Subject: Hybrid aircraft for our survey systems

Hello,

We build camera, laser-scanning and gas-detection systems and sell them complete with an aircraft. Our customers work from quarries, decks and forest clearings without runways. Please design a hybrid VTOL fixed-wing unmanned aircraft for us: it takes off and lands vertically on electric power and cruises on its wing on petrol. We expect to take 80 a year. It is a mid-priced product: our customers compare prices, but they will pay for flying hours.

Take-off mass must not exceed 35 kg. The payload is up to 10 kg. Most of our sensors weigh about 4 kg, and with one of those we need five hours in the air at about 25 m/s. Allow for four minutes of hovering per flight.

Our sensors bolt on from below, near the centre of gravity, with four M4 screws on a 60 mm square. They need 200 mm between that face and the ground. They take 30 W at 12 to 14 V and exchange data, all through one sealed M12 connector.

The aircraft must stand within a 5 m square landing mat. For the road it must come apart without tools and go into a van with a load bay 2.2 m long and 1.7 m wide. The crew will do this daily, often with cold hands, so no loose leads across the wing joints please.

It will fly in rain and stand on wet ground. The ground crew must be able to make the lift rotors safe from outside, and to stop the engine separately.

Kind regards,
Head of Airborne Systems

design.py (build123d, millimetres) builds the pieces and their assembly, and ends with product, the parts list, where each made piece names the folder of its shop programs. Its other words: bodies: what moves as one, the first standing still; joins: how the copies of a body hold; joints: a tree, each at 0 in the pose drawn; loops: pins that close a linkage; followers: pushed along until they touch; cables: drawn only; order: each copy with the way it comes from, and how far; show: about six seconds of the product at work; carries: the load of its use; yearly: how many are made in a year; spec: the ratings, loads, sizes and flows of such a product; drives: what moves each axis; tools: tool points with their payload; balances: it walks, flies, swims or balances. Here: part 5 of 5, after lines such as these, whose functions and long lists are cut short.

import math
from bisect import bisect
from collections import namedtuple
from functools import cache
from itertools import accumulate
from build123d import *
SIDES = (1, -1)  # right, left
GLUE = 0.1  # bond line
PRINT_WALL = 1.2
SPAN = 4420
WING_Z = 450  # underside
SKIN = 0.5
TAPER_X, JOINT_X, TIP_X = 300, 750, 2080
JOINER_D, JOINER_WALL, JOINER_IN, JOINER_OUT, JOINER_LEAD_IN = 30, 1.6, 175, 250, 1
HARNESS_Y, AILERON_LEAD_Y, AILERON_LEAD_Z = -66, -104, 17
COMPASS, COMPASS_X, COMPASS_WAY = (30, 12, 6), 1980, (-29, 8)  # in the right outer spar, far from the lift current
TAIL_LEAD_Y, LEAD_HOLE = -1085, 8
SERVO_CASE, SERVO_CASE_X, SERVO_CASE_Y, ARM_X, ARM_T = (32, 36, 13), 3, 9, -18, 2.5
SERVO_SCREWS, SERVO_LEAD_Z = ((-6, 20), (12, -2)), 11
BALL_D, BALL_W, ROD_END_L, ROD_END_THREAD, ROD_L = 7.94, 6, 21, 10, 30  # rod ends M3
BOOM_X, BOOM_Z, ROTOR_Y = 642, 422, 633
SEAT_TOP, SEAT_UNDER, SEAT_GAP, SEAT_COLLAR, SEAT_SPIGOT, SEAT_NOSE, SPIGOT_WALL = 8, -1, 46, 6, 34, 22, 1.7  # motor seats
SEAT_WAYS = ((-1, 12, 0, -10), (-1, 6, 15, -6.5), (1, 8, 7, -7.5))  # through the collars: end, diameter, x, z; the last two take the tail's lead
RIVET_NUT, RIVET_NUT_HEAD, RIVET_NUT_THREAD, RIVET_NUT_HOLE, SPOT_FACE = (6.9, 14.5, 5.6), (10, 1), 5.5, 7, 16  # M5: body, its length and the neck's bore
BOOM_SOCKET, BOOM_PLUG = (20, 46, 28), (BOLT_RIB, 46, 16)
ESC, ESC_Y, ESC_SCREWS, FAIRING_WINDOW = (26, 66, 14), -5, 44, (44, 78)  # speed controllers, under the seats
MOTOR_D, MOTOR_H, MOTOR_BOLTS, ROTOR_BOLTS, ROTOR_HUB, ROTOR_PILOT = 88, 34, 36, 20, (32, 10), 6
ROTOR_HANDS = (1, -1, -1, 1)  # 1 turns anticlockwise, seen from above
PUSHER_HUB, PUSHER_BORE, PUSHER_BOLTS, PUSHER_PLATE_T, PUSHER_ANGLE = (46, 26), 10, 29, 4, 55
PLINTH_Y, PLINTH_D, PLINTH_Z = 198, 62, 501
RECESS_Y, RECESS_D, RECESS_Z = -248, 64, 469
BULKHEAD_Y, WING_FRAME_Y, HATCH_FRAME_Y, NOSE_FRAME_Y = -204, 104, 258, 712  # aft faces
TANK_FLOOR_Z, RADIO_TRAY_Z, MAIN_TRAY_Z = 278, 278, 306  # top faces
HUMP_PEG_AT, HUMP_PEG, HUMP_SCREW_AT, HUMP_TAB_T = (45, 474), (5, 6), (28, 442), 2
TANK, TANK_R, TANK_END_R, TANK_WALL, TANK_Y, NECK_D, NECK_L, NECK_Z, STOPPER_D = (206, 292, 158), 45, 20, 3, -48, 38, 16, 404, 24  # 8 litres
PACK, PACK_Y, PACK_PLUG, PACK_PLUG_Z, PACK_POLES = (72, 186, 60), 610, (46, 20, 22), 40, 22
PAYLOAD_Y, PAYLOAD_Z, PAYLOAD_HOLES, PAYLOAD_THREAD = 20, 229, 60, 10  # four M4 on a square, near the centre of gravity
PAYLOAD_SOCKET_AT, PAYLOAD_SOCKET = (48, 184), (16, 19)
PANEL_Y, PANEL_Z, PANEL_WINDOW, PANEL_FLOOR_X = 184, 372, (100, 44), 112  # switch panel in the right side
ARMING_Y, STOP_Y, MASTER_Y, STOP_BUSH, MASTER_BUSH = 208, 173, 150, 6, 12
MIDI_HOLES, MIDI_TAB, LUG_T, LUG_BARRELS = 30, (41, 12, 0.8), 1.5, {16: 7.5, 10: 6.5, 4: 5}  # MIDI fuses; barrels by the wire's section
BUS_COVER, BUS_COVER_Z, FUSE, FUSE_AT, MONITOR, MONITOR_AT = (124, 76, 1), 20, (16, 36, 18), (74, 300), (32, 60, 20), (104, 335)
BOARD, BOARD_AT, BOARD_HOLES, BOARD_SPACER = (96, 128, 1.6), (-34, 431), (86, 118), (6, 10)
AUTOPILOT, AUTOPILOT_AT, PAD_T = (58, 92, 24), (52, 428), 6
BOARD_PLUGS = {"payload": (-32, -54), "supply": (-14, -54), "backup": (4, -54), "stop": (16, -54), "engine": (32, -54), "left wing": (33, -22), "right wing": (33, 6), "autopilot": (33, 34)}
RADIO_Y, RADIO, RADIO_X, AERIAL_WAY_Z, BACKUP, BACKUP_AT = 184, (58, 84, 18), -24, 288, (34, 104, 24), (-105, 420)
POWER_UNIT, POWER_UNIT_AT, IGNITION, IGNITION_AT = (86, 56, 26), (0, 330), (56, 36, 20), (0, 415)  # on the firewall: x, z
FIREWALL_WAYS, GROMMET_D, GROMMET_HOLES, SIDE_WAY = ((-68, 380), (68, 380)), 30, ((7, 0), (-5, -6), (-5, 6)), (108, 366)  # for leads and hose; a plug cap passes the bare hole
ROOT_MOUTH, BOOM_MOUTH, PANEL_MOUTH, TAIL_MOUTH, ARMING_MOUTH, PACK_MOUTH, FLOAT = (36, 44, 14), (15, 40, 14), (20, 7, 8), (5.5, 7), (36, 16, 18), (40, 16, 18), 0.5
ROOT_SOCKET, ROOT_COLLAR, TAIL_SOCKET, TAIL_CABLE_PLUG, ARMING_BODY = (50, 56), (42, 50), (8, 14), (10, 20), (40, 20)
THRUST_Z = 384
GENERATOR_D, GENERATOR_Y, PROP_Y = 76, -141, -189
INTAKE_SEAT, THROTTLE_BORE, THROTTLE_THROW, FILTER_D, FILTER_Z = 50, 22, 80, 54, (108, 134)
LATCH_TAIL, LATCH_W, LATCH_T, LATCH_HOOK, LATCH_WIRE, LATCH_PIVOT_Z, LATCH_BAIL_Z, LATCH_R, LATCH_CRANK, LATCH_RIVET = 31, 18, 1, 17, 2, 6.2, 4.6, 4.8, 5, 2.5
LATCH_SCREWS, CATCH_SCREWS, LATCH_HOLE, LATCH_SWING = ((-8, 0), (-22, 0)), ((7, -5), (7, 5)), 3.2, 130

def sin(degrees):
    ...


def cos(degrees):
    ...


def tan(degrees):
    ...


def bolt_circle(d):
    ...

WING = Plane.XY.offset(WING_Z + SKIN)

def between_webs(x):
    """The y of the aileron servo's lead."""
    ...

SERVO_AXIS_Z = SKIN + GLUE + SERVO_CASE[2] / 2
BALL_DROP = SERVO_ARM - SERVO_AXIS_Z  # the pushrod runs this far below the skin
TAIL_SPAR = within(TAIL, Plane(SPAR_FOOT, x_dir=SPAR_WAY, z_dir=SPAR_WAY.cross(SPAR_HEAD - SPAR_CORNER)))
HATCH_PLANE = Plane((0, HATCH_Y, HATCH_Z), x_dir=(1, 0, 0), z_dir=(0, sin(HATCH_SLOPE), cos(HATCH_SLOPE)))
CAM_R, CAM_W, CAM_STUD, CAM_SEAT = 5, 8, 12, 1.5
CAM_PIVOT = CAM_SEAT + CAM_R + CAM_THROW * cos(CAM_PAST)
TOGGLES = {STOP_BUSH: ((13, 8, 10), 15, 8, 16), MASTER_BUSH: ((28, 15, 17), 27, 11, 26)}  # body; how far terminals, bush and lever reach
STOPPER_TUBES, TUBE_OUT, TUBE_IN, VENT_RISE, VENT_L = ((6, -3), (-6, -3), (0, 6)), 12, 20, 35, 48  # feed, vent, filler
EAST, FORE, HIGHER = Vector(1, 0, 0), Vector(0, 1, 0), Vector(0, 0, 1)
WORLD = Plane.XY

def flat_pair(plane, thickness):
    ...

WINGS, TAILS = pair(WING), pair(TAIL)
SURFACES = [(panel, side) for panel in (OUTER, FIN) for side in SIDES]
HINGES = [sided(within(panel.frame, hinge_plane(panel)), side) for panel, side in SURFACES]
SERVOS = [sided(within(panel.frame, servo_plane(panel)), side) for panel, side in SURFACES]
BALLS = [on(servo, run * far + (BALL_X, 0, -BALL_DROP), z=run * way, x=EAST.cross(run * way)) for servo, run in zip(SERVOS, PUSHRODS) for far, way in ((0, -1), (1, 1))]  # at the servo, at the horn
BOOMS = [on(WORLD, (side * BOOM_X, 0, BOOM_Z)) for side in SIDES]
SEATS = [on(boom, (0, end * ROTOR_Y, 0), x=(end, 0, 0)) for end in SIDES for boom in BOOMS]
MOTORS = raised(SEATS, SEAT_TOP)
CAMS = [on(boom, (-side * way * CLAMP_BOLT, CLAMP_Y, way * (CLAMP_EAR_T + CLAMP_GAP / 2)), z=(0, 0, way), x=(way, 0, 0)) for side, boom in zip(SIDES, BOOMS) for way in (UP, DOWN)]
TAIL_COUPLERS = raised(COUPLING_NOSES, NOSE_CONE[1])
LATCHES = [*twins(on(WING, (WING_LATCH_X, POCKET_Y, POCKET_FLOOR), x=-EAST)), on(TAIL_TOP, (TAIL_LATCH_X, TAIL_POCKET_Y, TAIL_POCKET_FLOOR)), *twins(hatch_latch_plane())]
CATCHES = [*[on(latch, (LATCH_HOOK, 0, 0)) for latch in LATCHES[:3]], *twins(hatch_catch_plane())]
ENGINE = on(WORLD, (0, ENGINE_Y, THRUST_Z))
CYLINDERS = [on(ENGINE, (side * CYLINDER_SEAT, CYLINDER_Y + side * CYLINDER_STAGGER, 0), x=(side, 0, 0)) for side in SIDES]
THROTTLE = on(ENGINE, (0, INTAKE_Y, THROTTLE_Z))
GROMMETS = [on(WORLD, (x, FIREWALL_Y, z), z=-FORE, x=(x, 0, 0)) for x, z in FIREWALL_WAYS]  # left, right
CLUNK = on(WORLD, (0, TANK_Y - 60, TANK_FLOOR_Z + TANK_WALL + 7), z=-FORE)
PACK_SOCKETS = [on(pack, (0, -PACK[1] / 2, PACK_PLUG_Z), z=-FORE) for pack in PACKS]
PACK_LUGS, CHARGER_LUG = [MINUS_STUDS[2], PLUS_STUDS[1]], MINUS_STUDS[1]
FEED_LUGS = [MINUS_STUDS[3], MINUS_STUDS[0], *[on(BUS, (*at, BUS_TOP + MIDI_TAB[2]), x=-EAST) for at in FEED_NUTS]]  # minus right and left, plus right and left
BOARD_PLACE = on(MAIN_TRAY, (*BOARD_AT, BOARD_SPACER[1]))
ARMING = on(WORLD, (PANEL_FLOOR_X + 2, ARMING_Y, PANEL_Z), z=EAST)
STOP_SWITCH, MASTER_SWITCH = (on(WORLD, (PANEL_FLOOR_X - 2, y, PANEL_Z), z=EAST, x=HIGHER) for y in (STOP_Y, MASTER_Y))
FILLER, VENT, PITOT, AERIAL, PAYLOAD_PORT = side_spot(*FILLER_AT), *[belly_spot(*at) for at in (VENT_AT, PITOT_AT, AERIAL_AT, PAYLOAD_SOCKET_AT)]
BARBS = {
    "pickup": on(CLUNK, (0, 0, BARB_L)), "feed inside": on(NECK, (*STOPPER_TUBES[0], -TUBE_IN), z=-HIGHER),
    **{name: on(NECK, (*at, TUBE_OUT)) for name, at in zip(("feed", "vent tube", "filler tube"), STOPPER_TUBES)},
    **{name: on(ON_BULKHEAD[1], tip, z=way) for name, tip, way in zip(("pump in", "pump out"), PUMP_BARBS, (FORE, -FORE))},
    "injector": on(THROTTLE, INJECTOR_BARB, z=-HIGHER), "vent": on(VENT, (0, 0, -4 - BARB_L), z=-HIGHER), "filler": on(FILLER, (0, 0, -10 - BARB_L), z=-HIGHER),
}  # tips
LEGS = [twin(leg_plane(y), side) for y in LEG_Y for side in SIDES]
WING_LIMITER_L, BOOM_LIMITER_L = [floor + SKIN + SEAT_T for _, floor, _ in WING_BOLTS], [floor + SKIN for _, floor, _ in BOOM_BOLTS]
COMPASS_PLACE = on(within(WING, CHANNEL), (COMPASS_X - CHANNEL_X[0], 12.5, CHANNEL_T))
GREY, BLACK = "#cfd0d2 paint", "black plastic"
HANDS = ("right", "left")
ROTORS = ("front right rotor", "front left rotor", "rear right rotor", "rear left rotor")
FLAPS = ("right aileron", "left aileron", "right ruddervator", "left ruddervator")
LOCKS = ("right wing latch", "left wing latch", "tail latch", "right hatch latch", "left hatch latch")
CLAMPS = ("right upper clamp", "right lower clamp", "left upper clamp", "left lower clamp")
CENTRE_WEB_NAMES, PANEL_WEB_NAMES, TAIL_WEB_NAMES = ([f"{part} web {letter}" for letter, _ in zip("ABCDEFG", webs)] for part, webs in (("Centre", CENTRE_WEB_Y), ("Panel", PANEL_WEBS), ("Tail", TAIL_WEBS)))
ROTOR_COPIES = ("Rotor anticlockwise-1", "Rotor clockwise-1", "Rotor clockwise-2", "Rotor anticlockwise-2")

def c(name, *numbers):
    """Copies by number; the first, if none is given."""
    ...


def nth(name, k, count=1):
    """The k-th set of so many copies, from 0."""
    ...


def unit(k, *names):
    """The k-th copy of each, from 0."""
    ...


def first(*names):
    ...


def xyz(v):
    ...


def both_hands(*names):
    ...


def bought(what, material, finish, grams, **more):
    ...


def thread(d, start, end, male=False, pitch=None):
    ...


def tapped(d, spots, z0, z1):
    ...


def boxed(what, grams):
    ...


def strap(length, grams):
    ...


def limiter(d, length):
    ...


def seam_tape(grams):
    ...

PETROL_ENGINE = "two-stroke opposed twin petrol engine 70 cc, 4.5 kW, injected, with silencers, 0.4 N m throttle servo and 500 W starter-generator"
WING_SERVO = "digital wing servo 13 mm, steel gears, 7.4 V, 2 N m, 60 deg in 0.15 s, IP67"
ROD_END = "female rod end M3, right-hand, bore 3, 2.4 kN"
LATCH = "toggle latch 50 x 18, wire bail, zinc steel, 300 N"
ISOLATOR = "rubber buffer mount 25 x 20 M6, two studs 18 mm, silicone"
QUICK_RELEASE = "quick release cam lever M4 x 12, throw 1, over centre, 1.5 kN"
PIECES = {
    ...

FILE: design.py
    "Butterfly": bought(PETROL_ENGINE, "brass", "brass", 7),
    "Air filter": bought(PETROL_ENGINE, "stainless steel", "black paint", 20),
    "Air filter cap": bought(PETROL_ENGINE, "aluminium", "chrome", 15),
    "Generator stator": bought(PETROL_ENGINE, "electrical steel", "copper", 210),
    "Generator drum": bought(PETROL_ENGINE, "aluminium", "black anodised", 260, threads=[thread(4, (x, PROP_Y, z), (x, PROP_Y + 13, z)) for x, z in bolt_circle(PUSHER_BOLTS)]),
    "Pusher propeller": bought("laminated beech pusher propeller 20.5 x 18, bore 10", "beech", "#8a5632 paint", 100),
    "Isolator plate": bought(ISOLATOR, "zinc steel", "zinc steel", 11.3, threads=[thread(6, (0, 0, 0), (0, 0, -18), male=True)]),
    "Isolator rubber": bought(ISOLATOR, "silicone rubber, 55 shore a", "#7a2420 rubber", 8.8, flexible=True),
    "Keeper sleeve": bought("aluminium round spacer M6 x 26, plain, outside 10", "aluminium", "aluminium", 3.3),
    "Keeper washer": bought("large or penny washer M6, 20 x 1.5, zinc steel", "zinc steel", "zinc steel", 3.3),
    "Firewall insert": bought("self-tapping steel insert M4 for plywood, 8 x 8, slotted", "mild steel S235", "zinc steel", 1.5, threads=[thread(4, (0, 0, -8), (0, 0, -2)), thread(8, (0, 0, 0), (0, 0, -8), male=True, pitch=-2.5)]),
    "Servo case": bought(WING_SERVO, "aluminium", "black anodised", 38, threads=tapped(2.5, SERVO_SCREWS, SKIN + GLUE, 6)),
    "Servo arm": bought(WING_SERVO, "aluminium", "black anodised", 4, threads=[thread(3, (ARM_X, 0, -BALL_DROP), (ARM_X + ARM_T, 0, -BALL_DROP))]),
    "Rod end": bought(ROD_END, "zinc steel", "zinc steel", 4.5, threads=tapped(3, [(0, 0)], -ROD_END_L, ROD_END_THREAD - ROD_END_L)),
    "Rod end ball": bought(ROD_END, "bearing steel", "chrome", 1.5),
    "Latch base": bought(LATCH, "zinc steel", "blackened steel", 3.6),
    "Latch lever": bought(LATCH, "zinc steel", "blackened steel", 4.9),
    "Latch bail": bought(LATCH, "zinc steel", "zinc steel", 1.8),
    "Catch plate": bought("catch plate for toggle latch 50, 18 wide, zinc steel, 400 N", "zinc steel", "blackened steel", 2),
    "Quick release stud": bought(QUICK_RELEASE, "steel", "blackened steel", 3, threads=[thread(4, (0, 0, 0), (0, 0, -CAM_STUD), male=True)]),
    "Quick release lever": bought(QUICK_RELEASE, "aluminium", "black anodised", 5),
    **{f"{end} {part} limiter": limiter(d, length) for part, d, lengths in (("wing", 6, WING_LIMITER_L), ("boom", 5, BOOM_LIMITER_L)) for end, length in zip(("Front", "Rear"), lengths)},
    "Boom insert": bought("blind rivet nut M5, flat head, sheet 3-5.5, steel", "zinc steel", "zinc steel", 2.21, threads=tapped(5, [(0, 0)], RIVET_NUT_THREAD - RIVET_NUT[1], -RIVET_NUT[1])),
    "Board spacer": bought("aluminium round spacer M3 x 10, threaded, outside 6", "aluminium", "aluminium", 0.6, threads=tapped(3, [(0, 0)], 0, BOARD_SPACER[1])),
    "Tank strap": strap(800, 16), "Battery strap": strap(550, 11), "Controller strap": strap(250, 5), "Pump strap": strap(250, 5), "Radio strap": strap(250, 5), "Backup strap": strap(250, 5),
    "Centre seam tape": seam_tape(18), "Keel seam tape": seam_tape(12), **dict.fromkeys(both_hands("Panel seam tape"), seam_tape(13)), **dict.fromkeys(both_hands("Tail seam tape"), seam_tape(6)),
    "Compass": bought("remote compass, CAN bus, 5 V 0.05 A", "ABS", BLACK, 4),
    **dict.fromkeys(("Hatch lip tape", "Wing lip tape"), bought("self-adhesive foam sealing tape 6 x 2", "foam", "black foam", 1)),
    "Hatch gasket": bought("self-adhesive soft EPDM sponge strip 5 x 3, 10 kPa when squeezed by a third", "foam", "black foam", 2),
    "Tank stopper": bought("expanding fuel tank stopper 24, NBR, with three brass tubes", "rubber NBR", "black rubber", 16),
    "Firewall grommet": bought("split sealing grommet 30, fire-resistant silicone, for three cables of 5", "silicone rubber, 55 shore a", "#7a2420 rubber", 12),
    "Fuel pickup": bought("weighted fuel pickup with felt filter", "brass", "brass", 20),
    "Fuel pump": boxed("fuel pump with filter and 3 bar regulator, 12 V 1.5 A, IP67", 110),
    "Filler valve": bought("self-sealing fuel filler valve 12", "aluminium", "aluminium", 8),
    "Vent nipple": bought("fuel vent nipple 8, for hose of 3 bore", "brass", "brass", 3),
    "Hose clip": bought("stepless ear clip 6.5, for hose of 5", "stainless steel", "steel", 0.5),
    "Power unit": boxed("starter-generator power unit 500 W, 50 V 8 A charger, 13 V 15 A out from generator or packs, start and enable inputs, fused, IP67", 190),
    "Ignition unit": boxed("twin capacitor-discharge ignition, 12 V 1 A, potted IP67", 110),
    "Engine controller": boxed("fuel injection controller with air pressure sensor, throttle and kill inputs, start output, CAN bus, 12 V 1 A, sealed IP67", 70),
    "Data radio": boxed("data radio 900 MHz 1 W, 5 V 1 A", 70),
    "Autopilot": bought("VTOL autopilot with inertial unit, air data sensors, two-antenna RTK receiver, 14 pulse outputs, two CAN buses, 5 V 1.5 A", "aluminium", "#b02a24 paint", 130),
    "Lift battery": bought("lithium polymer pack 6S 22.2 V 12 Ah 25C, 50C for 10 s, with 400 A fuse at its plus pole that breaks 10 kA at 60 V, protection, balancer and thermistor", "lithium polymer", "#23304a plastic", 1600),
    "Battery plug": bought("keyed battery plug, 2 contacts of 10 for 200 A, 400 A peak, 60 N to pull", "PA6", BLACK, 34),
    "Battery monitor": bought("Hall current and voltage sensor 60 V, 200 A, 400 A peak, CAN bus", "PA6", BLACK, 48),
    "Feeder fuse": bought("bolt-down MIDI fuse 58 V 125 A, slow", "copper", "tin", 6),
    "Charge fuse": bought("fuse holder with 58 V 20 A blade fuse, self-adhesive foot", "PA6", BLACK, 10),
    "Backup battery": bought("lithium polymer pack 3S 11.1 V 2.2 Ah, with protection, balancer and thermistor", "lithium polymer", "#23304a plastic", 170),
    "Satellite antenna": bought("active GNSS patch antenna 25 x 25, 3.3 V", "ceramic", "#c8b48c plastic", 12),
    "Radio aerial": bought("stub aerial 900 MHz, bulkhead mount", "ABS", BLACK, 12),
    "Airspeed probe": bought("pitot-static probe 6, L-shaped", "aluminium", "aluminium", 12),
    "Payload socket": bought("sealed panel socket M12, 12 pins of 1.5 A, IP67", "brass", "nickel", 22),
    "Arming socket": bought("anti-spark panel socket, 2 contacts of 10 for 200 A, 400 A peak", "PA6", BLACK, 32),
    "Arming plug": bought("anti-spark loop plug, 2 contacts of 10 for 200 A, 400 A peak, 60 N to pull", "PA6", "red plastic", 38),
    "Engine stop switch": bought("sealed toggle switch 28 V 6 A, bush M6 x 0.75", "steel", "chrome", 6, threads=[thread(6, (0, 0, 0), (0, 0, 8), male=True, pitch=0.75)]),
    "Switch nut": bought("panel nut M6 x 0.75", "brass", "chrome", 0.5, threads=[thread(6, (0, 0, 0), (0, 0, 2), pitch=0.75)]),
    "Master switch": bought("sealed toggle switch, two poles, 28 V 15 A, bush M12 x 0.75", "steel", "chrome", 22, threads=[thread(12, (0, 0, 0), (0, 0, 11), male=True, pitch=0.75)]),
    "Master switch nut": bought("panel nut M12 x 0.75", "brass", "chrome", 1.2, threads=[thread(12, (0, 0, 0), (0, 0, 2.5), pitch=0.75)]),
    **{name: bought(f"tubular cable lug M5, {section} mm2", "copper", "tin", grams) for name, section, grams in (("Cable lug", 16, 5), ("Feeder lug", 10, 4), ("Charger lug", 4, 2.5))},
    "Root socket": bought("keyed blind-mate socket, 4 contacts of 8 for 120 A, 200 A peak, and 24 signal pins, floating", "PA6", BLACK, 50),
    "Root plug": bought("keyed blind-mate plug, 4 contacts of 8 for 120 A, 200 A peak, and 24 signal pins", "PA6", BLACK, 48),
    "Boom socket": bought("keyed blind-mate socket, 2 contacts of 8 for 120 A, 200 A peak, and 7 signal pins, floating", "PA6", BLACK, 22),
    "Boom plug": bought("keyed blind-mate plug, 2 contacts of 8 for 120 A, 200 A peak, and 7 signal pins", "PA6", BLACK, 24),
    "Panel socket": bought("keyed blind-mate socket, 3 x 5 A and 4 signal pins, floating", "PA6", BLACK, 4),
    "Panel plug": bought("keyed blind-mate plug, 3 x 5 A and 4 signal pins", "PA6", BLACK, 4),
    "Tail socket": bought("keyed snap-in socket 8, 3 x 4 A", "PA6", BLACK, 1.5),
    "Tail plug": bought("keyed snap-in cable plug 8, 3 x 4 A", "PA6", BLACK, 3),
}

TRAYS = first(*both_hands("Aileron tray", "Ruddervator tray"))
SURFACE_SKINS, FILMS, HORN_BLOCKS = ([*c(f"Aileron {what}", 1, 2), *c(f"Ruddervator {what}", 1, 2)] for what in ("skin", "hinge film", "horn block"))
HORN_COPIES = c("Horn", 1, 2) + c("Ruddervator horn", 1, 2)
CLIPS = dict(zip(BARBS, nth("Hose clip", 0, len(BARBS))))
UPPER_SKINS, LOWER_SKINS = (first(*both_hands(f"Panel {face} skin", f"Tail {face} skin")) for face in ("upper", "lower"))
POD_HALVES, CENTRE_SKINS = first(*both_hands("Pod half")), first("Centre upper skin", "Centre lower skin")
FIREWALL_NUT_PLATES = c("Nut plate", 9, 10, 11, 12, 13)


def ball_joint(k):
    return unit(k, "Rod end ball", "Ball washer", "Ball screw", "Ball nut")


BODIES = {
    "frame": first("Wing seat"),
    **{name: unit(k, "Motor bell", "Motor flux ring", "Motor magnets") + nth("Motor bearing inner ring", k, 2) + [ROTOR_COPIES[k]] + nth("Rotor plate", k) + nth("Rotor screw", k, 4) for k, name in enumerate(ROTORS)},
    "pusher": first("Crankshaft", "Generator drum", "Pusher propeller", "Pusher plate") + c("Crank bearing inner ring", 1, 2) + nth("Pusher screw", 0, 4),
    "throttle": first("Butterfly"),
    **{name: [TRAYS[k], SURFACE_SKINS[k], HORN_BLOCKS[k], HORN_COPIES[k]] + ball_joint(2 * k + 1) for k, name in enumerate(FLAPS)},
    **{f"{name} servo": nth("Servo arm", k) + ball_joint(2 * k) for k, name in enumerate(FLAPS)},
    **{f"{name} pushrod": nth("Pushrod", k) + nth("Rod end", k, 2) + nth("Pushrod nut", k, 2) for k, name in enumerate(FLAPS)},
    **{f"{name} {part}": nth(f"Latch {part}", k) for k, name in enumerate(LOCKS) for part in ("lever", "bail")},
    **{name: nth("Quick release lever", k) for k, name in enumerate(CLAMPS)},
}


def joined(how, these, those):
    return [[a, b, how] for a in these for b in those]


def glued(these, those):
    return joined("glue", these, those)


def pod_joins():
    frames = first("Firewall", "Bulkhead", "Wing frame", "Hatch frame", "Leg frame", "Nose frame", "Wing seat", "Sill", "Front leg block", "Rear leg block", "Antenna plinth", "Keel seam tape")
    strapped = ((c("Battery strap", 1, 2), c("Lift battery", 1, 2), c("Main tray")), (c("Tank strap", 1, 2), c("Fuel tank"), c("Tank floor")), *[map(c, names) for names in (
        ("Backup strap", "Backup battery", "Main tray"), ("Radio strap", "Data radio", "Radio tray"), ("Controller strap", "Engine controller", "Bulkhead"), ("Pump strap", "Fuel pump", "Bulkhead"))])
    barbs = first("Fuel pickup", *["Tank stopper"] * 4, *["Fuel pump"] * 2, "Throttle body", "Vent nipple", "Filler valve")
    return [
        *glued(frames, POD_HALVES), *glued(POD_HALVES[:1], first("Pod half left", "Switch panel", "Filler valve", "Vent nipple", "Radio aerial", "Airspeed probe", "Payload socket")),
        *glued(first("Tank floor", "Wing seat"), first("Bulkhead", "Wing frame")), *glued(c("Radio tray"), first("Wing frame", "Hatch frame")), *glued(c("Bulkhead"), c("Tank pad")), *glued(c("Wing frame"), c("Tank pad", 2)),
        *glued(c("Main tray"), first("Hatch frame", "Nose frame", "Leg frame", "Bus base", "Charge fuse", "Battery monitor", "Damping pad")), *glued(c("Damping pad"), c("Autopilot")), *glued(c("Bus base"), nth("Bus nut", 0, 10)),
        *glued(c("Wing seat"), c("Seat backing", 1, 2) + c("Root socket")), *glued(c("Seat backing"), c("Nut plate", 1, 3)), *glued(c("Seat backing", 2), c("Nut plate", 2, 4)), *glued(c("Front leg block"), c("Nut plate", 5, 6) + c("Leg frame")), *glued(c("Rear leg block"), c("Nut plate", 7, 8) + c("Bulkhead")),
        *glued(c("Firewall"), FIREWALL_NUT_PLATES + c("Firewall face")), *glued(c("Hump"), c("Satellite antenna", 2)), *glued(c("Antenna plinth"), c("Satellite antenna")), *glued(c("Switch panel"), c("Arming socket")),
        *glued(c("Sill"), first("Hatch gasket", "Nose frame")), *[join for lip in ("Hatch lip", "Wing lip") for join in glued(c(lip), POD_HALVES + c(f"{lip} tape"))],
        *glued(c("Hatch rim"), first("Hatch", "Hatch tongue", "Hatch former")), *glued(c("Hatch former"), c("Hatch")),
        # Plugs are held by their sprung contacts, the stopper by the screw that swells it, the grommets by their barbs
        *joined("press", c("Arming socket"), c("Arming plug")), *[[*unit(k, "Lift battery", "Battery plug"), "press"] for k in range(2)],
        *joined("press", c("Fuel tank"), c("Tank stopper")), *joined("press", first("Firewall", "Firewall face"), c("Firewall grommet", 1, 2)),
        *joined("rests", c("Fuel pickup"), c("Fuel tank")), *[[clip, barb, "crimp"] for clip, barb in zip(CLIPS.values(), barbs)],
        *[join for straps, held, slotted in strapped for join in joined("tie", straps, held) + glued(straps, slotted)],  # a strap is stuck to the underside of its tray
        *glued(c("Centre upper skin"), first("Centre lower skin", "Wing fairing", "Hump nose")), *glued(c("Centre lower skin"), c("Root plug")), *glued(c("Centre seam tape"), CENTRE_SKINS),
        *glued(c("Compass"), c("Panel spar right")),
    ]


def side_joins(k):
    hand, one = HANDS[k], lambda *names: unit(k, *names)
    own = lambda *names: first(*[f"{name} {hand}" for name in names])
    panel, tail, lugs = own("Panel upper skin", "Panel lower skin"), own("Tail upper skin", "Tail lower skin"), one("Inner spar lug", "Outer spar lug")
    return [
        *glued(one("Root rib", "Boom rib", "Joint rib", "Rear web", *CENTRE_WEB_NAMES), CENTRE_SKINS), *glued(one("Root rib", "Boom rib", "Joint rib", "Spar packer"), c("Centre spar")),
        *glued(one("Spar packer"), CENTRE_SKINS[:1]), *glued(one("Rear web"), one("Root rib", "Boom rib")),
        *glued(one("Root rib"), one("Front wing limiter", "Rear wing limiter")), *glued(one("Boom rib"), one("Front boom limiter", "Rear boom limiter", "Boom plug")),
        *glued(own("Catch pocket"), one("Joint rib") + CENTRE_SKINS[:1]), *glued(one("Panel socket"), one("Joint rib")), *glued(one("Boom plug"), CENTRE_SKINS[1:]),
        *glued(one("Panel rib", "Latch rib", "Nose rib", "Inner aileron rib", "Outer aileron rib", "Aileron web", *PANEL_WEB_NAMES) + lugs + own("Panel spar", "Wing tip", "Panel seam tape"), panel), *glued(panel[:1], panel[1:]),
        *glued(one("Joiner"), one("Panel rib", "Latch rib") + lugs), *glued(own("Panel spar"), lugs + one("Nose rib")),
        *glued(one("Panel rib"), nth("Alignment pin", k, 2) + one("Panel plug") + own("Latch pocket")), *glued(own("Latch pocket"), one("Latch rib")),
        # The inserts are melted in
        *joined("press", own("Latch pocket"), nth("Latch insert", 2 * k, 2)), *joined("press", own("Catch pocket"), nth("Latch insert", 2 * k + 1, 2)), *joined("press", own("Tail end rib"), nth("Latch insert", 5 - k, 2)),
        *glued(own("Tail root", "Tail end rib", "Tail seam tape") + one("Tail rib", "Ruddervator web", *TAIL_WEB_NAMES), tail), *glued(tail[:1], tail[1:]),
        *glued(one("Tail spar"), own("Tail root", "Tail end rib") + one("Tail rib")), *glued(one("Tail stub"), own("Tail root")), *glued(nth("Tail pin", k), c("Tail end rib right")),
        *glued(one("Boom"), one("Boom saddle", "Front motor seat", "Rear motor seat", "Front motor fairing", "Rear motor fairing") + c("Seat pin", k + 1, k + 3)),
        *joined("crimp", c("Boom insert", k + 1, k + 3), one("Boom saddle", "Boom")),  # the rivet nuts are drawn before they are set
        *glued(one("Boom socket"), one("Boom saddle")), *glued(one("Boom extension"), one("Rear motor seat", "Rear motor fairing", "Extension pin", "Coupling", "Clamp pin")),
        *glued(one("Coupling nose"), one("Coupling", "Tail socket")), *joined("press", one("Tail socket"), one("Tail plug")),
        *glued(nth("Latch base", k + 3), own("Pod half")), *glued(nth("Catch plate", k + 3), c("Hatch")),  # bedded in sealant, which shuts their screws' holes
        *joined("clamp", nth("Clamp half", k, 2), one("Boom extension", "Tail stub")),
    ]


def surface_joins(k):
    return [*glued([TRAYS[k]], [SURFACE_SKINS[k], HORN_COPIES[k]]), *glued([HORN_BLOCKS[k]], [TRAYS[k], SURFACE_SKINS[k]]), *glued([FILMS[k]], [SURFACE_SKINS[k], UPPER_SKINS[k]]), *glued(nth("Servo frame", k), [LOWER_SKINS[k]])]


def hinge(name, at, axis, parent="frame", **more):
    return {"name": name, "type": "hinge", "on": parent, "moves": name, "at": xyz(at), "axis": xyz(axis), **more}


JOINTS = [
    *[hinge(name, motor.origin, HIGHER * hand) for name, motor, hand in zip(ROTORS, MOTORS, ROTOR_HANDS)],
    hinge("pusher", ENGINE.origin, FORE),
    hinge("throttle", THROTTLE.origin, FORE, range=[0, THROTTLE_THROW]),
    *[hinge(name, place.origin, place.x_dir, range=[-panel.throw, panel.throw], flexes=film) for name, place, (panel, _), film in zip(FLAPS, HINGES, SURFACES, FILMS)],
    *[hinge(f"{name} servo", servo.from_local_coords((ARM_X, 0, SERVO_AXIS_Z)), servo.x_dir) for name, servo in zip(FLAPS, SERVOS)],
    *[hinge(f"{name} pushrod", ball.origin, servo.x_dir, f"{name} servo", type="ball") for name, servo, ball in zip(FLAPS, SERVOS, BALLS[::2])],
    *[hinge(f"{name} lever", latch.from_local_coords((0, 0, LATCH_PIVOT_Z)), latch.y_dir, range=[0, LATCH_SWING], holds_by=unit(k, "Latch bail", "Catch plate")) for k, (name, latch) in enumerate(zip(LOCKS, LATCHES))],
    *[hinge(f"{name} bail", latch.from_local_coords((-LATCH_CRANK, 0, LATCH_BAIL_Z)), -latch.y_dir, f"{name} lever", range=[0, LATCH_SWING]) for name, latch in zip(LOCKS, LATCHES)],
    *[hinge(name, cam.from_local_coords((0, 0, CAM_PIVOT)), -cam.x_dir, range=[0, 90], holds_by=unit(k, "Quick release lever", "Quick release stud")) for k, (name, cam) in enumerate(zip(CLAMPS, CAMS))],
]


def latch_screws(k, catch):
    return nth("Latch screw", 2 * k + catch, 2) if k < 3 else nth("Hatch latch screw", 2 * (k - 3) + catch, 2)


# Order of assembly

def put(copies, way=None, travel=40, **more):
    return {"put": copies, **({"from": xyz(Vector(way).normalized()), "travel": travel} if way else {}), **more}


def built(name, steps, way=None, travel=40, **more):
    """A group that is put together aside, and the step that brings it in."""
    return [{"group": name, "steps": steps}, put([f"@{name}"], way, travel, **more)]


def latch_steps(k, catch=False):
    """Screws on the base of a latch, or its catch plate."""
    out, j = (CATCHES if catch else LATCHES)[k].z_dir, 2 * (k % 3) + catch
    steps = [put(nth("Catch plate" if catch else "Latch base", k), out), put(latch_screws(k, catch), out, 12)]
    return [put(nth("Latch insert", j, 2), out, 20), *steps] if k < 3 else [*steps, put(nth("Hatch latch washer", j, 2), -out, 10), put(nth("Hatch latch nut", j, 2), -out, 10)]


def clip_step(*barbs):
    return [put([CLIPS[name]], BARBS[name].z_dir, 10) for name in barbs]


def surface_steps(k):
    name, up, east, fore = FLAPS[k], SERVOS[k].z_dir, SERVOS[k].x_dir, BALLS[2 * k].z_dir
    rod_end = lambda j: nth("Rod end", 2 * k + j) + nth("Rod end ball", 2 * k + j)
    return [
        *built(name, [put([TRAYS[k]]), put([HORN_BLOCKS[k]], up), put([SURFACE_SKINS[k]], HINGES[k].z_dir), put([HORN_COPIES[k]], -up)], -FORE, 120),
        put([FILMS[k]], HINGES[k].z_dir),
        *built(f"{name} servo", [put(nth("Servo cover", k)), put(unit(k, "Servo case", "Servo arm"), up), put(nth("Servo screw", k, 2), -up, 10)], -up),
        put(nth("Cover screw", k, 4), -up, 10),
        put(nth("Ball washer", k, 2), -east, 8),
        *built(f"{name} pushrod", [put(nth("Pushrod", k)), *[step for j, way in enumerate((fore, -fore)) for step in (put(nth("Pushrod nut", 2 * k + j), way, 15), put(rod_end(j), way, 15))]], -east, 15),
        put(nth("Ball screw", k, 2), -east, 18), put(nth("Ball nut", k, 2), east, 8),
    ]


def gear_steps():
    legs = lambda k, end: [put(c(f"{end} cross member")), *[step for j in (2 * k, 2 * k + 1) for step in (put(nth("Leg", j), LEGS[j].z_dir), put(nth("Leg screw", j, 2), LEGS[j].z_dir, 20))]]
    return [*built("front legs", legs(0, "Front")), put(c("Belly rail", 1, 2), -FORE), put(nth("Rail screw", 0, 4), FORE, 30), *built("rear legs", legs(1, "Rear"), -FORE), put(nth("Rail screw", 1, 4), -FORE, 30)]

def pod_steps():
    tied = lambda *copies: put(list(copies), in_place="tied")
    bulkhead = [put(c("Bulkhead")), put(c("Tank pad"), FORE), put(first("Engine controller", "Fuel pump"), -FORE), tied(*first("Controller strap", "Pump strap")), *clip_step("pump in", "pump out")]
    tank = [put(c("Fuel tank")), *built("pickup", [put(c("Fuel pickup")), *clip_step("pickup")], path=[[0, 0, NECK_Z - CLUNK.origin.Z], [0, -130, 0]]),
            *built("stopper", [put(c("Tank stopper")), *clip_step("feed inside", "feed", "vent tube", "filler tube")], path=[[0, -TUBE_IN - 1, 0], xyz(Vector(0, -cos(VENT_RISE), -sin(VENT_RISE)) * (VENT_L + 10))]),
            put(c("Tank floor"), -HIGHER), tied(*c("Tank strap", 1, 2))]
    seat = [put(c("Wing seat")), put(c("Seat backing", 1, 2), -HIGHER), put(nth("Nut plate", 0, 4), -HIGHER), put(c("Root socket"), HIGHER)]
    radio = [put(c("Radio tray")), put(c("Data radio"), HIGHER), tied(*c("Radio strap"))]
    bus = [put(c("Bus base")), put(nth("Bus nut", 0, 10), HIGHER, 25), put(c("Bus bar", 1, 2), HIGHER), put(c("Feeder fuse", 1, 2), HIGHER),
           put(c("Cable lug", 1, 2) + c("Charger lug") + nth("Feeder lug", 0, 4), HIGHER, 25), put(nth("Lug screw", 0, 10), HIGHER, 15), put(c("Bus cover"), HIGHER), put(c("Bus screw", 1, 2), HIGHER, 15)]
    tray = [put(c("Main tray")), put(first("Charge fuse", "Battery monitor", "Backup battery", "Damping pad") + nth("Board spacer", 0, 4), HIGHER), tied(*c("Backup strap")), put(nth("Tray screw", 0, 4), -HIGHER, 15),
            *built("bus", bus, HIGHER), put(first("Power board", "Autopilot"), HIGHER), put(nth("Board screw", 0, 4), HIGHER, 25),
            put(c("Leg frame"), -HIGHER), *built("front leg block", [put(c("Front leg block")), put(c("Nut plate", 5, 6), HIGHER)], -HIGHER, 60)]
    firewall = [put(c("Firewall")), put(c("Firewall face"), -FORE), put(c("Firewall insert", 5) + c("Firewall grommet", 1, 2), -FORE, 20), put(nth("Firewall insert", 0, 4) + FIREWALL_NUT_PLATES, FORE, 20), put(first("Power unit", "Ignition unit"), FORE),
                put(nth("Firewall screw", 0, 4), FORE, 20)]
    panel = [put(c("Switch panel")), put(c("Arming socket"), EAST), put(first("Engine stop switch", "Master switch"), -EAST), put(first("Switch nut", "Master switch nut"), EAST, 30)]
    right = [put(POD_HALVES[:1]), put(c("Keel seam tape"), -EAST), *built("switch panel", panel, -EAST, 60), *latch_steps(3), put(c("Filler valve"), FILLER.z_dir), put(c("Vent nipple"), VENT.z_dir), *clip_step("filler", "vent"),
             put(c("Radio aerial"), AERIAL.z_dir), put(c("Airspeed probe"), PITOT.z_dir), put(c("Payload socket"), PAYLOAD_PORT.z_dir)]
    return [  # the tank is built in for the airframe's life; its stopper and pickup come out under the hump
        *built("bulkhead", bulkhead), *built("tank", tank, FORE), *built("wing seat", seat, FORE, 320), *built("wing frame", [put(c("Wing frame")), put(c("Tank pad", 2), -FORE)], FORE),
        *built("radio tray", radio, FORE), put(c("Hatch frame"), FORE),
        *built("main tray", tray, FORE), put(c("Nose frame"), FORE), *built("right half", right, EAST, 200), *built("firewall", firewall, -EAST, 240),
        *built("rear leg block", [put(c("Rear leg block")), put(c("Nut plate", 7, 8), HIGHER)], -EAST, 200), put(c("Sill"), -EAST, 320), put(c("Wing lip"), -EAST, 240),
        *built("left half", [put(POD_HALVES[1:]), *latch_steps(4)], -EAST, 200),
        *[put(c(name), path=[xyz(HATCH_PLANE.y_dir * 20), xyz(HATCH_PLANE.z_dir * 150)]) for name in ("Hatch lip", "Hatch lip tape")],
        put(c("Wing lip tape"), HIGHER, 150),
        put(c("Hatch gasket"), HATCH_PLANE.z_dir, 200), *built("plinth", [put(c("Antenna plinth")), put(c("Satellite antenna"), -HIGHER)], HIGHER),
        *built("landing gear", gear_steps(), -HIGHER, 60), put(nth("Gear washer", 0, 4), -HIGHER), put(c("Front gear bolt", 1, 2) + c("Rear gear bolt", 1, 2), -HIGHER, 60),
    ]


def engine_steps():
    """All from outside: the isolators screw into nut plates that are bonded behind the firewall."""
    engine = [name for name, piece in PIECES.items() if piece.get("bought") == PETROL_ENGINE]
    parts = first(*engine) + unit(1, "Crank bearing outer ring", "Crank bearing inner ring", "Cylinder", "Spark plug cap")
    steps = [put(c("Engine plate")), put(parts, -FORE, 60), put(nth("Engine screw", 0, 4), FORE, 20), *clip_step("injector")]
    return [*[put(c("Isolator plate", k + 1, k + 5) + nth("Isolator rubber", k), -FORE) for k in range(4)], *built("engine", steps, -FORE),
            *[step for name in ("Isolator washer", "Isolator nut") for step in (put(c(name, 1, 2), -FORE, 20), put(c(name, 3, 4), path=[[0, -15, 0], [0, 0, 60]]))],
            put(c("Keeper sleeve"), -FORE, 27), put(c("Keeper washer"), path=[[0, -2, 0], [0, 0, 30]]), put(c("Keeper bolt"), -FORE, 46)]


def centre_wing_steps():
    frame = [put(c("Centre spar")), *[put(nth(rib, k), EAST * side, 700) for rib in ("Root rib", "Boom rib", "Joint rib") for k, side in enumerate(SIDES)], *[put(nth("Panel socket", k), EAST * side) for k, side in enumerate(SIDES)]]
    pockets = [step for k, hand in enumerate(HANDS) for step in built(f"{hand} catch", [put(c(f"Catch pocket {hand}")), *latch_steps(k, True)], HIGHER)]
    pairs = lambda *names: unit(0, *names) + unit(1, *names)
    return [put(CENTRE_SKINS[1:]), put(first("Centre seam tape", "Root plug") + c("Boom plug", 1, 2), HIGHER, 60), *built("centre frame", frame, HIGHER, 60),
            put(pairs("Front wing limiter", "Rear wing limiter", "Front boom limiter", "Rear boom limiter"), HIGHER, 60), put(pairs("Rear web", "Spar packer", *CENTRE_WEB_NAMES), HIGHER, 60), *pockets,
            put(CENTRE_SKINS[:1], HIGHER, 60), put(c("Wing fairing"), FORE, 60), put(c("Hump nose"), HIGHER)]


def panel_steps(k):
    hand, out = HANDS[k], EAST * SIDES[k]
    frame = [put(nth("Joiner", k)), *[put(nth(rib, k), out, 280) for rib in ("Panel rib", "Latch rib", "Inner spar lug", "Outer spar lug")], put(c(f"Panel spar {hand}"), -FORE),
             put(nth("Alignment pin", k, 2) + nth("Panel plug", k), -out), *([] if k else [put(c("Compass"), -FORE)])]
    return [put([LOWER_SKINS[k]]), put(c(f"Panel seam tape {hand}"), HIGHER, 60), put(nth("Servo frame", k) + c(f"Wing tip {hand}"), HIGHER, 60), *built(f"{hand} panel frame", frame, HIGHER, 60),
            put(unit(k, "Nose rib", "Inner aileron rib", "Outer aileron rib"), HIGHER, 60), put(unit(k, "Aileron web", *PANEL_WEB_NAMES), HIGHER, 60),
            *built(f"{hand} latch", [put(c(f"Latch pocket {hand}")), *latch_steps(k)], HIGHER), put([UPPER_SKINS[k]], HIGHER, 60), *surface_steps(k)]


def tail_steps(k):
    hand, out, up = HANDS[k], EAST * SIDES[k], TAILS[k].z_dir
    along = flat_pair(TAIL_SPAR, 0)[k].x_dir
    end = [put(c(f"Tail end rib {hand}")), *(latch_steps(2) if k else [*latch_steps(2, True), put(c("Tail pin", 1, 2), -EAST)])]
    spar = [put(nth("Tail spar", k)), put(nth("Tail rib", k), -along, 560), *built(f"{hand} tail end", end, -out, 60)]
    return [put(nth("Tail stub", k)), put(c(f"Tail root {hand}"), -FORE, 170), *built(f"{hand} tail spar", spar, along, 60), put([LOWER_SKINS[k + 2]], -up, 60), put(c(f"Tail seam tape {hand}"), up),
            put(nth("Servo frame", k + 2), up), put(unit(k, "Ruddervator web", *TAIL_WEB_NAMES), up), put([UPPER_SKINS[k + 2]], up, 60), *surface_steps(k + 2)]


def boom_steps(k):
    ends = ((k, "Front", FORE), (k + 2, "Rear", -FORE))
    steps = [put(nth("Boom", k)), put(nth("Boom saddle", k), HIGHER), put(c("Boom insert", k + 1, k + 3) + nth("Boom socket", k), HIGHER)]
    for j, end, way in ends:
        steps += [put(nth(f"{end} motor seat", k), way, 50), put(nth("Seat pin", j), EAST, 50)]
    steps += [put(nth("Boom extension", k), -FORE, 50), put(nth("Extension pin", k), EAST)]
    for j, end, way in ends:
        motor = unit(j, "Motor base", "Motor stator", "Motor winding", "Motor bell", "Motor flux ring", "Motor magnets") + nth("Motor bearing outer ring", j, 2) + nth("Motor bearing inner ring", j, 2)
        steps += [put(nth(f"{end} motor fairing", k), way, 440), put(motor, HIGHER), put(nth("Motor screw", j, 4), -HIGHER), put(nth("Speed controller", j), -HIGHER), put(nth("Controller screw", j, 2), -HIGHER)]
    return [*steps, put(nth("Coupling", k), -FORE, 90), put(nth("Clamp pin", k), HIGHER, 45), put(nth("Coupling nose", k), -FORE), put(nth("Tail socket", k), -FORE)]


ORDER = [
    *pod_steps(), *engine_steps(), *built("centre wing", centre_wing_steps(), HIGHER, 70),
    put(nth("Wing bolt washer", 0, 4), HIGHER), put(c("Front wing bolt", 1, 2) + c("Rear wing bolt", 1, 2), HIGHER, 70),
    *built("hump", [put(c("Hump")), put(c("Satellite antenna", 2), -HIGHER)], path=[[0, -HUMP_PEG[1] - 1, 0], [0, 0, 60]]), put(c("Firewall screw", 5), -FORE, 13),
    *[step for k, hand in enumerate(HANDS) for step in built(f"{hand} boom", boom_steps(k), -HIGHER)],
    put(nth("Boom bolt washer", 0, 4), HIGHER), put(c("Front boom bolt", 1, 2) + c("Rear boom bolt", 1, 2), HIGHER, 70),
    put(c("Tail plug", 1, 2), -FORE, 12), *built("tail", [*built("left tail", tail_steps(1)), *built("right tail", tail_steps(0), EAST, 40)], -FORE, 100),
    put(c("Clamp half", 1, 3), HIGHER), put(c("Clamp half", 2, 4), -HIGHER),
    *[put(unit(k, "Quick release stud", "Quick release lever"), cam.z_dir) for k, cam in enumerate(CAMS)],
    *[step for k, hand in enumerate(HANDS) for step in built(f"{hand} panel", panel_steps(k), EAST * SIDES[k], JOINER_IN + 20)],
    put(list(ROTOR_COPIES), HIGHER), put(nth("Rotor plate", 0, 4), HIGHER), put(nth("Rotor screw", 0, 16), HIGHER, 25),
    put(c("Pusher propeller"), -FORE), put(c("Pusher plate"), -FORE), put(nth("Pusher screw", 0, 4), -FORE, 45),
    put(c("Lift battery"), HIGHER, 150), put(c("Lift battery", 2), HIGHER, 150), put(c("Battery strap", 1, 2), in_place="tied"), put(c("Battery plug", 1, 2), path=[[0, -PACK_MOUTH[2], 0], [0, 0, 150]]),
    *built("hatch", [put(c("Hatch")), *latch_steps(3, True), *latch_steps(4, True), *[put(c(name), -HATCH_PLANE.z_dir, 60) for name in ("Hatch former", "Hatch rim", "Hatch tongue")]],
           path=[xyz(HATCH_PLANE.y_dir * 11), xyz(HATCH_PLANE.z_dir * 150)]),
    *[put(unit(k, "Latch lever", "Latch bail"), path=[xyz(latch.x_dir * 4), xyz(latch.z_dir * 20)]) for k, latch in enumerate(LATCHES)],
    put(c("Arming plug"), EAST),
]


# Cables and hoses

RED_WIRE, BLACK_WIRE, SLEEVE, HOSE, BRAID = "red rubber", "black rubber", "dark grey plastic", "yellow rubber", "stainless steel"


def cable(d, finish, *points, frame=WORLD):
    """Straight runs through the points, with bends of three diameters' radius."""
    points = [frame.from_local_coords(p) for p in points]
    runs = [b - a for a, b in zip(points, points[1:])]
    through = [(points[0], runs[0])]
    for k, (corner, a, b) in enumerate(zip(points[1:], runs, runs[1:])):
        back = min(3.3 * d * tan(a.get_angle(b) / 2) + 1, a.length * (0.49 if k else 0.95), b.length * (0.49 if k < len(runs) - 2 else 0.95))
        through += [(corner - a.normalized() * back, a), (corner + b.normalized() * back, b)]
    return {"d": d, "finish": finish, "through": [["frame", xyz(p), xyz(way.normalized())] for p, way in (*through, (points[-1], runs[-1]))]}


def to_board(plug, height):
    x, y = (a + b for a, b in zip(BOARD_AT, BOARD_PLUGS[plug]))
    return (x, y, height), (x, y, BOARD_PLACE.origin.Z + BOARD[2])


def along_tank(side, z):
    return (side * SIDE_WAY[0], BULKHEAD_Y - 26, z), (side * SIDE_WAY[0], WING_FRAME_Y + 22, z)


def to_autopilot(x, y, height):
    return (x, y, height), (x, y, MAIN_TRAY_Z + PAD_T + AUTOPILOT[2])


def to_root(x):
    return (x, 200, 432), (x, 130, 432), (x, 90, WING_Z - 6), (x, HARNESS_Y + ROOT_SOCKET[1] / 2, WING_Z - 6)


def from_power_unit(side, z, way_z):
    return (side * POWER_UNIT[0] / 2, -295, z), (side * 85, -295, z), *along_tank(side, way_z)


def lift_cables():
    pole = lambda k, side: [PACK_SOCKETS[k].from_local_coords((side * PACK_POLES / 2, 0, PACK_PLUG[2] + out)) for out in (0, 24)]
    lug = lambda place, section, straight, rise=0: [place.from_local_coords((0, 20 + out, LUG_BARRELS[section] / 2 + 0.25 + up)) for out, up in ((0, 0), (straight, 0), (straight, rise))[:2 + bool(rise)]]
    monitor = lambda end, straight: [(MONITOR_AT[0], MONITOR_AT[1] + end * (MONITOR[1] / 2 + out), MAIN_TRAY_Z + 13) for out in (0, straight)]
    fuse = lambda end, straight: [(FUSE_AT[0], FUSE_AT[1] + end * (FUSE[1] / 2 + out), MAIN_TRAY_Z + 13) for out in (0, straight)]
    arming = lambda y, straight: [ARMING.from_local_coords((y, 0, -30 - out)) for out in (0, straight)]
    return [
        cable(6, BLACK_WIRE, *pole(0, -1), *pole(1, 1)[::-1]),
        cable(6, RED_WIRE, *pole(0, 1), (MONITOR_AT[0], 440, 346), *monitor(1, 30)[::-1]),
        cable(6, RED_WIRE, *monitor(-1, 22), (62, 255, PANEL_Z), *arming(9, 22)[::-1]),
        cable(6, RED_WIRE, *arming(-9, 44), *lug(PACK_LUGS[1], 16, 44)[::-1]),
        cable(6, BLACK_WIRE, *pole(1, -1), (-48, 450, 350), (15, 415, 350), (15, 385, 345), *lug(PACK_LUGS[0], 16, 16)[::-1]),
        *[cable(5, RED_WIRE, *lug(place, 10, 24, 90), *to_root(side * 20)) for side, place in zip(SIDES, FEED_LUGS[2:])],
        *[cable(5, BLACK_WIRE, *lug(place, 10, 17, 100), *to_root(side * 12.5)) for side, place in zip(SIDES, FEED_LUGS)],
        cable(3, RED_WIRE, *from_power_unit(-1, 335, 353), (-80, 160, 345), (60, 175, 335), *fuse(-1, 45)[::-1]),
        cable(3, RED_WIRE, *fuse(1, 14), (MONITOR_AT[0] - MONITOR[0] / 2, *fuse(1, 14)[1][1:])),
        cable(3, BLACK_WIRE, *from_power_unit(-1, 341, 358), (-30, 245, 348), *lug(CHARGER_LUG, 4, 12, 25)[::-1]),
    ]


def pod_cables():
    master = lambda z, straight: [MASTER_SWITCH.from_local_coords((z, 0, -TOGGLES[MASTER_BUSH][1] - out)) for out in (0, straight)]
    stop = [STOP_SWITCH.from_local_coords((0, 0, -TOGGLES[STOP_BUSH][1] - out)) for out in (0, 25)]
    payload = lambda x, y, straight: [PAYLOAD_PORT.from_local_coords((x, y, -PAYLOAD_SOCKET[1] - out)) for out in (0, straight)]
    radio_top, backup_end, autopilot_end = RADIO_TRAY_Z + RADIO[2], BACKUP_AT[1] - BACKUP[1] / 2, AUTOPILOT_AT[1] - AUTOPILOT[1] / 2
    return [
        # Supplies
        cable(4, SLEEVE, *from_power_unit(-1, 348, 364), (-72, 300, 362), *to_board("supply", 362)),
        cable(3, SLEEVE, *from_power_unit(1, 348, 366)[:3], (SIDE_WAY[0], 118, 366), (70, 128, 364), *master(-8, 13)[::-1]),
        cable(3, SLEEVE, (BACKUP_AT[0], backup_end, 320), (BACKUP_AT[0], backup_end - 20, 320), (-90, 300, 390), (-70, 200, 390), *master(0, 40)[::-1]),
        cable(3, SLEEVE, *master(8, 25), (0, 200, 404), (-34, 270, 404), *to_board("backup", 404)),
        cable(3, SLEEVE, *stop, (20, 200, 396), (-8, 340, 396), *to_board("stop", 396)),
        cable(4, SLEEVE, (-68, -222, 364), (-68, -256, 364), (-108, -256, 372), *along_tank(-1, 372)[1:], (-10, 260, 372), *to_board("engine", 372)),
        cable(3, SLEEVE, *payload(0, 3, 40), (-20, 200, 338), (-66, 225, 340), *to_board("payload", 346)),
        # Signals
        cable(3, SLEEVE, (-80, -222, 366), (-80, -243, 366), (-108, -243, 379), *along_tank(-1, 379)[1:], (30, 290, 383), *to_autopilot(40, 395, 383)),
        *[cable(4, SLEEVE, *to_root(side * 5)[::-1], *to_board(f"{hand} wing", 432 + 5 * side)) for side, hand in zip(SIDES, HANDS)],
        cable(3, SLEEVE, *to_root(0)[::-1], (0, 280, 446), *to_autopilot(55, 395, 440)),
        cable(5, SLEEVE, (AUTOPILOT_AT[0] - AUTOPILOT[0] / 2, BOARD_AT[1] + BOARD_PLUGS["autopilot"][1], 333), *to_board("autopilot", 333)),
        cable(3, SLEEVE, (MONITOR_AT[0] - MONITOR[0] / 2, 355, 320), (72, 355, 320), (72, autopilot_end, 320)),
        cable(3, SLEEVE, (RADIO_X, 215, radio_top), (RADIO_X, 215, 318), (-10, 262, 335), (32, 300, 335), (32, 355, 335), (32, 368, 326), (32, autopilot_end, 326)),
        cable(3, SLEEVE, *payload(3, -2, 35), (38, 240, 335), (40, 355, 335), (40, 368, 326), (40, autopilot_end, 326)),
        cable(3, SLEEVE, *payload(-3, -2, 18), (RADIO_X + RADIO[0] / 2, 160, 288)),
        cable(2.5, BLACK_WIRE, (0, RADIO_Y + RADIO[1] / 2, AERIAL_WAY_Z), (0, 400, AERIAL_WAY_Z), AERIAL.from_local_coords((0, 0, -35)), AERIAL.from_local_coords((0, 0, -10))),
        cable(4, "clear", PITOT.from_local_coords((0, 0, -8)), PITOT.from_local_coords((0, 0, -30)), (35, 495, 284), (35, 495, 324), (35, 474, 324)),
        cable(2, BLACK_WIRE, (13.6, PLINTH_Y, 497), (13.6, PLINTH_Y, 455), (68, 300, 445), *to_autopilot(68, 410, 445)),
        cable(2, BLACK_WIRE, (0, RECESS_Y, RECESS_Z - PRINT_WALL - 5), (0, RECESS_Y, 435), (90, -236, 425), *along_tank(1, 378), (80, 150, 410), (75, 240, 440), *to_autopilot(75, 425, 440)),
    ]


def engine_cables():
    cap = lambda side, z: CYLINDERS[side < 0].from_local_coords((87, 0, z))
    barb = lambda name, straight: [BARBS[name].offset(out).origin for out in (0, straight)]
    inward = lambda side, hole, ahead, behind=38: [GROMMETS[side > 0].from_local_coords((*GROMMET_HOLES[hole], z)) for z in (behind, -ahead)]
    loom_way, hose_way = inward(1, 2, 40, 17), inward(1, 1, 53, 17)  # both run between the engine plate and the firewall
    return [
        cable(5, SLEEVE, (-20, -484, 364), (-21, -473, 363), (-42, -458, 334), (-58, -378, 334), *inward(-1, 2, 29), (-30, -290, 380), (-30, -290, 358)),
        *[cable(5, BLACK_WIRE, cap(side, -24), cap(side, -42), (side * 112, -370, 345), *inward(side, 0, 35), (side * 58, -280, 418), (side * 28, -294, 420)) for side in SIDES],
        cable(3, SLEEVE, (-42, -222, 364), (-42, -250, 364), (-14, -266, 425), (-14, -285.5, 425)),
        cable(3, SLEEVE, (-27, -210, 326), (43, -210, 326)),
        cable(3, SLEEVE, (-34, -222, 323), (-34, -279.5, 323)),
        cable(5, SLEEVE, (-35, -380, THRUST_Z), (-52, -376, THRUST_Z - 2), *inward(-1, 1, 42), (-80, -248, 326), (-80, -222, 326)),
        cable(5, SLEEVE, (7.5, -400, 470), (22, -400, 470), (21, -355, 472), (10, -328, 472), (10, -328, loom_way[0].Z), *loom_way, (72, -250, 362), (-55, -250, 326), (-55, -222, 326)),
        cable(5, HOSE, *barb("pickup", 30), *barb("feed inside", 26)[::-1]),
        cable(5, HOSE, *barb("feed", 20), (42, -246, 415), *barb("pump in", 30)[::-1]),
        cable(5, BRAID, *barb("pump out", 18), (64, -260, 300), *hose_way[::-1], *barb("injector", BARBS["injector"].origin.Z - hose_way[0].Z)[::-1]),
        cable(5, HOSE, *barb("vent tube", 26), (-22, -266, 440), (52, -274, 440), (52, -274, 325), *barb("vent", 18)[::-1]),
        cable(5, HOSE, *barb("filler", 22), *barb("filler tube", 34)[::-1]),
    ]


def side_cables(k):
    side, boom = SIDES[k], BOOMS[k]
    wing = lambda d, finish, *points: cable(d, finish, *[(side * x, y, z) for x, y, z in points], frame=WING)
    at_servo = lambda j, way, out: SERVOS[j].from_local_coords((SERVO_CASE_X + way * (SERVO_CASE[0] / 2 + out), 20, SERVO_AXIS_Z))
    in_wing = lambda x, y, z: WING.from_local_coords((side * x, y, z))
    in_tail = lambda x, y, z: TAILS[k].from_local_coords((side * x, y, z))
    in_seat = lambda *p: SEATS[k + 2].from_local_coords(p)
    coupler = lambda out: TAIL_COUPLERS[k].offset(out).origin
    esc_in, esc_z, socket_end = ROTOR_Y + ESC_Y - ESC[1] / 2, SEAT_UNDER - ESC[2] / 2, BOOM_SOCKET[1] / 2
    (_, _, in_x, in_z), (_, _, out_x, out_z) = SEAT_WAYS[1:]
    slack = [(r * sin(turn), -972 - turn / 16, r * cos(turn)) for turn in range(0, 721, 45) for r in [min(turn / 12, 11.5)]]  # lets the tail's plug out of its stub
    return [
        *[wing(d, finish, (ROOT_SOCKET[0] / 2, HARNESS_Y + y, 13), (BOOM_X - BOOM_PLUG[0] / 2, HARNESS_Y + y, 9)) for d, finish, y in ((5, RED_WIRE, 8), (5, BLACK_WIRE, 0), (4, SLEEVE, -8))],
        wing(4, SLEEVE, (ROOT_SOCKET[0] / 2, -88, AILERON_LEAD_Z), (50, -88, AILERON_LEAD_Z), (130, AILERON_LEAD_Y, AILERON_LEAD_Z), (JOINT_X - 16, AILERON_LEAD_Y, AILERON_LEAD_Z)),
        cable(4, SLEEVE, *[in_wing(x, AILERON_LEAD_Y, AILERON_LEAD_Z) for x in (JOINT_X + 14, 780)], *[in_wing(x, between_webs(x), z) for x, z in ((815, 15), (1030, SERVO_LEAD_Z), (1062, SERVO_LEAD_Z))],
              at_servo(k, -side, 22), at_servo(k, -side, 0)),
        *[cable(d, finish, (x, HARNESS_Y + end * socket_end, top), (x, HARNESS_Y + end * 40, top), (x, HARNESS_Y + end * 90, z), (x, end * esc_in, z), frame=boom)
          for end in SIDES for d, finish, x, top, z in ((4, RED_WIRE, 2.3, 4, -11), (4, BLACK_WIRE, -2.3, 4, -11), (2, SLEEVE, 0, 8.5, -6.5))],
        *[cable(3.5, BLACK_WIRE, (-ESC[0] / 2, y, esc_z), (3 - MOTOR_D / 2, y, esc_z), (3 - MOTOR_D / 2, y, SEAT_TOP), frame=seat) for seat in SEATS[k::2] for y in (-4, 0, 4)],
        cable(3, SLEEVE, *[boom.from_local_coords(p) for p in ((-7, HARNESS_Y - socket_end + 3, 4), (-7, HARNESS_Y - 40, 4), (-7, -200, -4))], in_seat(in_x, -150, in_z), in_seat(in_x, 31, in_z),
              in_seat(out_x + 1.5, SEAT_GAP - 3, out_z), in_seat(out_x + 1.5, 240, out_z), coupler(-TAIL_SOCKET[1] - 15), coupler(-TAIL_SOCKET[1])),
        cable(3, SLEEVE, coupler(TAIL_CABLE_PLUG[1]), *[in_tail(*p) for p in (*slack, (0, -1052, 11.5), (8, TAIL_LEAD_Y, 0), (-60, TAIL_LEAD_Y, 0))], at_servo(k + 2, side, 25), at_servo(k + 2, side, 0)),
    ]


def compass_cable():
    in_wing = [(JOINT_X + 14, AILERON_LEAD_Y + 8, AILERON_LEAD_Z), (780, AILERON_LEAD_Y + 8, AILERON_LEAD_Z), (795, *COMPASS_WAY), (860, *COMPASS_WAY)]
    return cable(3, SLEEVE, *map(WING.from_local_coords, in_wing), *[COMPASS_PLACE.from_local_coords(p) for p in ((-200, -4, 8), (-60, 0, 3), (-COMPASS[0] / 2, 0, 3))])


product = {
    "name": "Hybrid VTOL fixed-wing UAV",
    "yearly": 80,
    "pieces": PIECES,
    "bodies": BODIES,
    "joins": [*pod_joins(), *[join for k in range(2) for join in side_joins(k)], *[join for k in range(4) for join in surface_joins(k)]],
    "joints": JOINTS,
    "loops": [{"between": [f"{name} pushrod", name], "type": "ball", "at": xyz(ball.origin), "axis": xyz(servo.x_dir)} for name, servo, ball in zip(FLAPS, SERVOS, BALLS[1::2])],
    "followers": [{"joint": f"{name} bail", "between": unit(k, "Latch bail", "Catch plate") + latch_screws(k, True), "toward": -1} for k, name in enumerate(LOCKS)],
    "drives": [  # a rotor lifts 150 N at full speed, and the four 1.75 times the take-off weight; the servos' figures are those at the surfaces' hinges
        *[{"joint": name, "by": unit(k, "Motor stator", "Motor magnets"), "rated": 3, "peak": 6, "speed": 5500 * 6} for k, name in enumerate(ROTORS)],
        {"joint": "pusher", "by": first("Crankcase", "Crankshaft"), "rated": 5, "peak": 5.7, "speed": 7500 * 6},
        {"joint": "throttle", "by": first("Throttle servo", "Butterfly"), "rated": 0.3, "peak": 0.4, "speed": 600},
        *[{"joint": name, "by": unit(k, "Servo case", "Servo arm"), "rated": 1.2, "peak": 2.4, "speed": 230} for k, name in enumerate(FLAPS)],
    ],
    "tools": [{"on": "Belly rail-1", "at": [0, PAYLOAD_Y, PAYLOAD_Z], "payload_kg": 10}],
    "carries": [{"on": c("Belly rail", 1, 2), "newtons": 98}, {"on": ["Fuel tank-1"], "newtons": 58}],  # together they may not take it over 35 kg
    "balances": True,
    # Lift rail, 44.4 V, 120 A in hover and 380 A peak: two packs in series, each with a 400 A fuse at its plus pole, battery monitor, arming plug and bus bars on ETFE wire of 6 AWG; a 125 A slow fuse and an 8 AWG pair for each boom (190 A peak), through root and
    #   boom plugs; 10 AWG to each speed controller (80 A, 120 A peak), three 12 AWG phases to its motor. The motors are sensorless and braked electrically.
    #   The power unit starts the engine and recharges at 8 A through a 20 A fuse on the packs' side of the arming plug: with the plug pulled no source reaches the rotors, and the engine can still be run.
    # Supply rail, 13 V, 15 A: power unit (from the generator or the packs), power board. The backup battery, 12.6 V when full, takes over through a diode and is trickle-charged; the master switch cuts it and
    #   disables the power unit. The rail feeds the three converters, the payload socket through a fourth, which holds 13 V, and a 3 A fuse, and, through a 7 A fuse and the stop switch, the engine controller (4 A). That drives ignition, pump,
    #   injector and throttle servo, starts the engine by its lead to the power unit, and reads the crank's Hall sensor and the head temperature over the engine loom.
    # Two 7.4 V rails, 5 A each, one a side: power board, a 3 A fuse for each servo, wing harness, wing and boom plugs, an aileron and a ruddervator servo (1.2 A rated, 2.4 A peak) with their own position sensors.
    # 5 V rail, 3 A: power board, autopilot, and from it the data radio, the compass, the battery monitor and the two satellite antennas. A twin hose joins the airspeed probe to the autopilot.
    # The autopilot's outputs: 1 to 8 through the power board and the harnesses to speed controllers and servos; 9 to 11 (throttle, start, kill) on its own lead to the engine controller; 12 to the payload's trigger.
    #   Its CAN buses read the battery monitor, the engine controller (speed, fuel used, charge) and the compass. The payload socket also has a data lead to the radio.
    # The pressure hose is FKM in steel braid, and the engine's looms have glass sleeves.
    # The small plugs on the leads of bought units are left out
    "cables": [*lift_cables(), *pod_cables(), *engine_cables(), *side_cables(0), *side_cables(1), compass_cable()],
    "order": ORDER,
    "show": [
        {"move": {FLAPS[0]: 20, FLAPS[1]: -20, FLAPS[2]: 25, FLAPS[3]: 25}, "seconds": 0.7},
        {"move": {FLAPS[0]: -20, FLAPS[1]: 20, FLAPS[2]: -25, FLAPS[3]: -25}, "seconds": 0.8},
        {"move": {**dict.fromkeys(FLAPS, 0), **dict.fromkeys(ROTORS, 1080), "pusher": 360, "throttle": 15}, "seconds": 1.5, "steady": True},
        {"move": {**dict.fromkeys(ROTORS, 2160), "pusher": 1440, "throttle": THROTTLE_THROW, FLAPS[2]: -10, FLAPS[3]: -10}, "seconds": 1.5, "steady": True},
        {"move": {"pusher": 2880, "throttle": 50, FLAPS[0]: 12, FLAPS[1]: -12, FLAPS[2]: 8, FLAPS[3]: -8}, "seconds": 1.5, "steady": True},
    ],
    "spec": {"grams": 20600, "size": [SPAN, None, 788], "volts": 44.4,
             "loads": [{"on": "Motor base-1", "newtons": 150, "way": xyz(HIGHER)}, {"on": "Crankcase-1", "newtons": 130, "way": xyz(FORE)}],
             "hot": {**dict.fromkeys(first(*both_hands("Silencer")), 350), **dict.fromkeys(c("Cylinder", 1, 2), 180), **dict.fromkeys(first("Crankcase", "Crankcase nose", "Crankshaft", "Generator stator"), 90), "Generator drum-1": 70}},
}
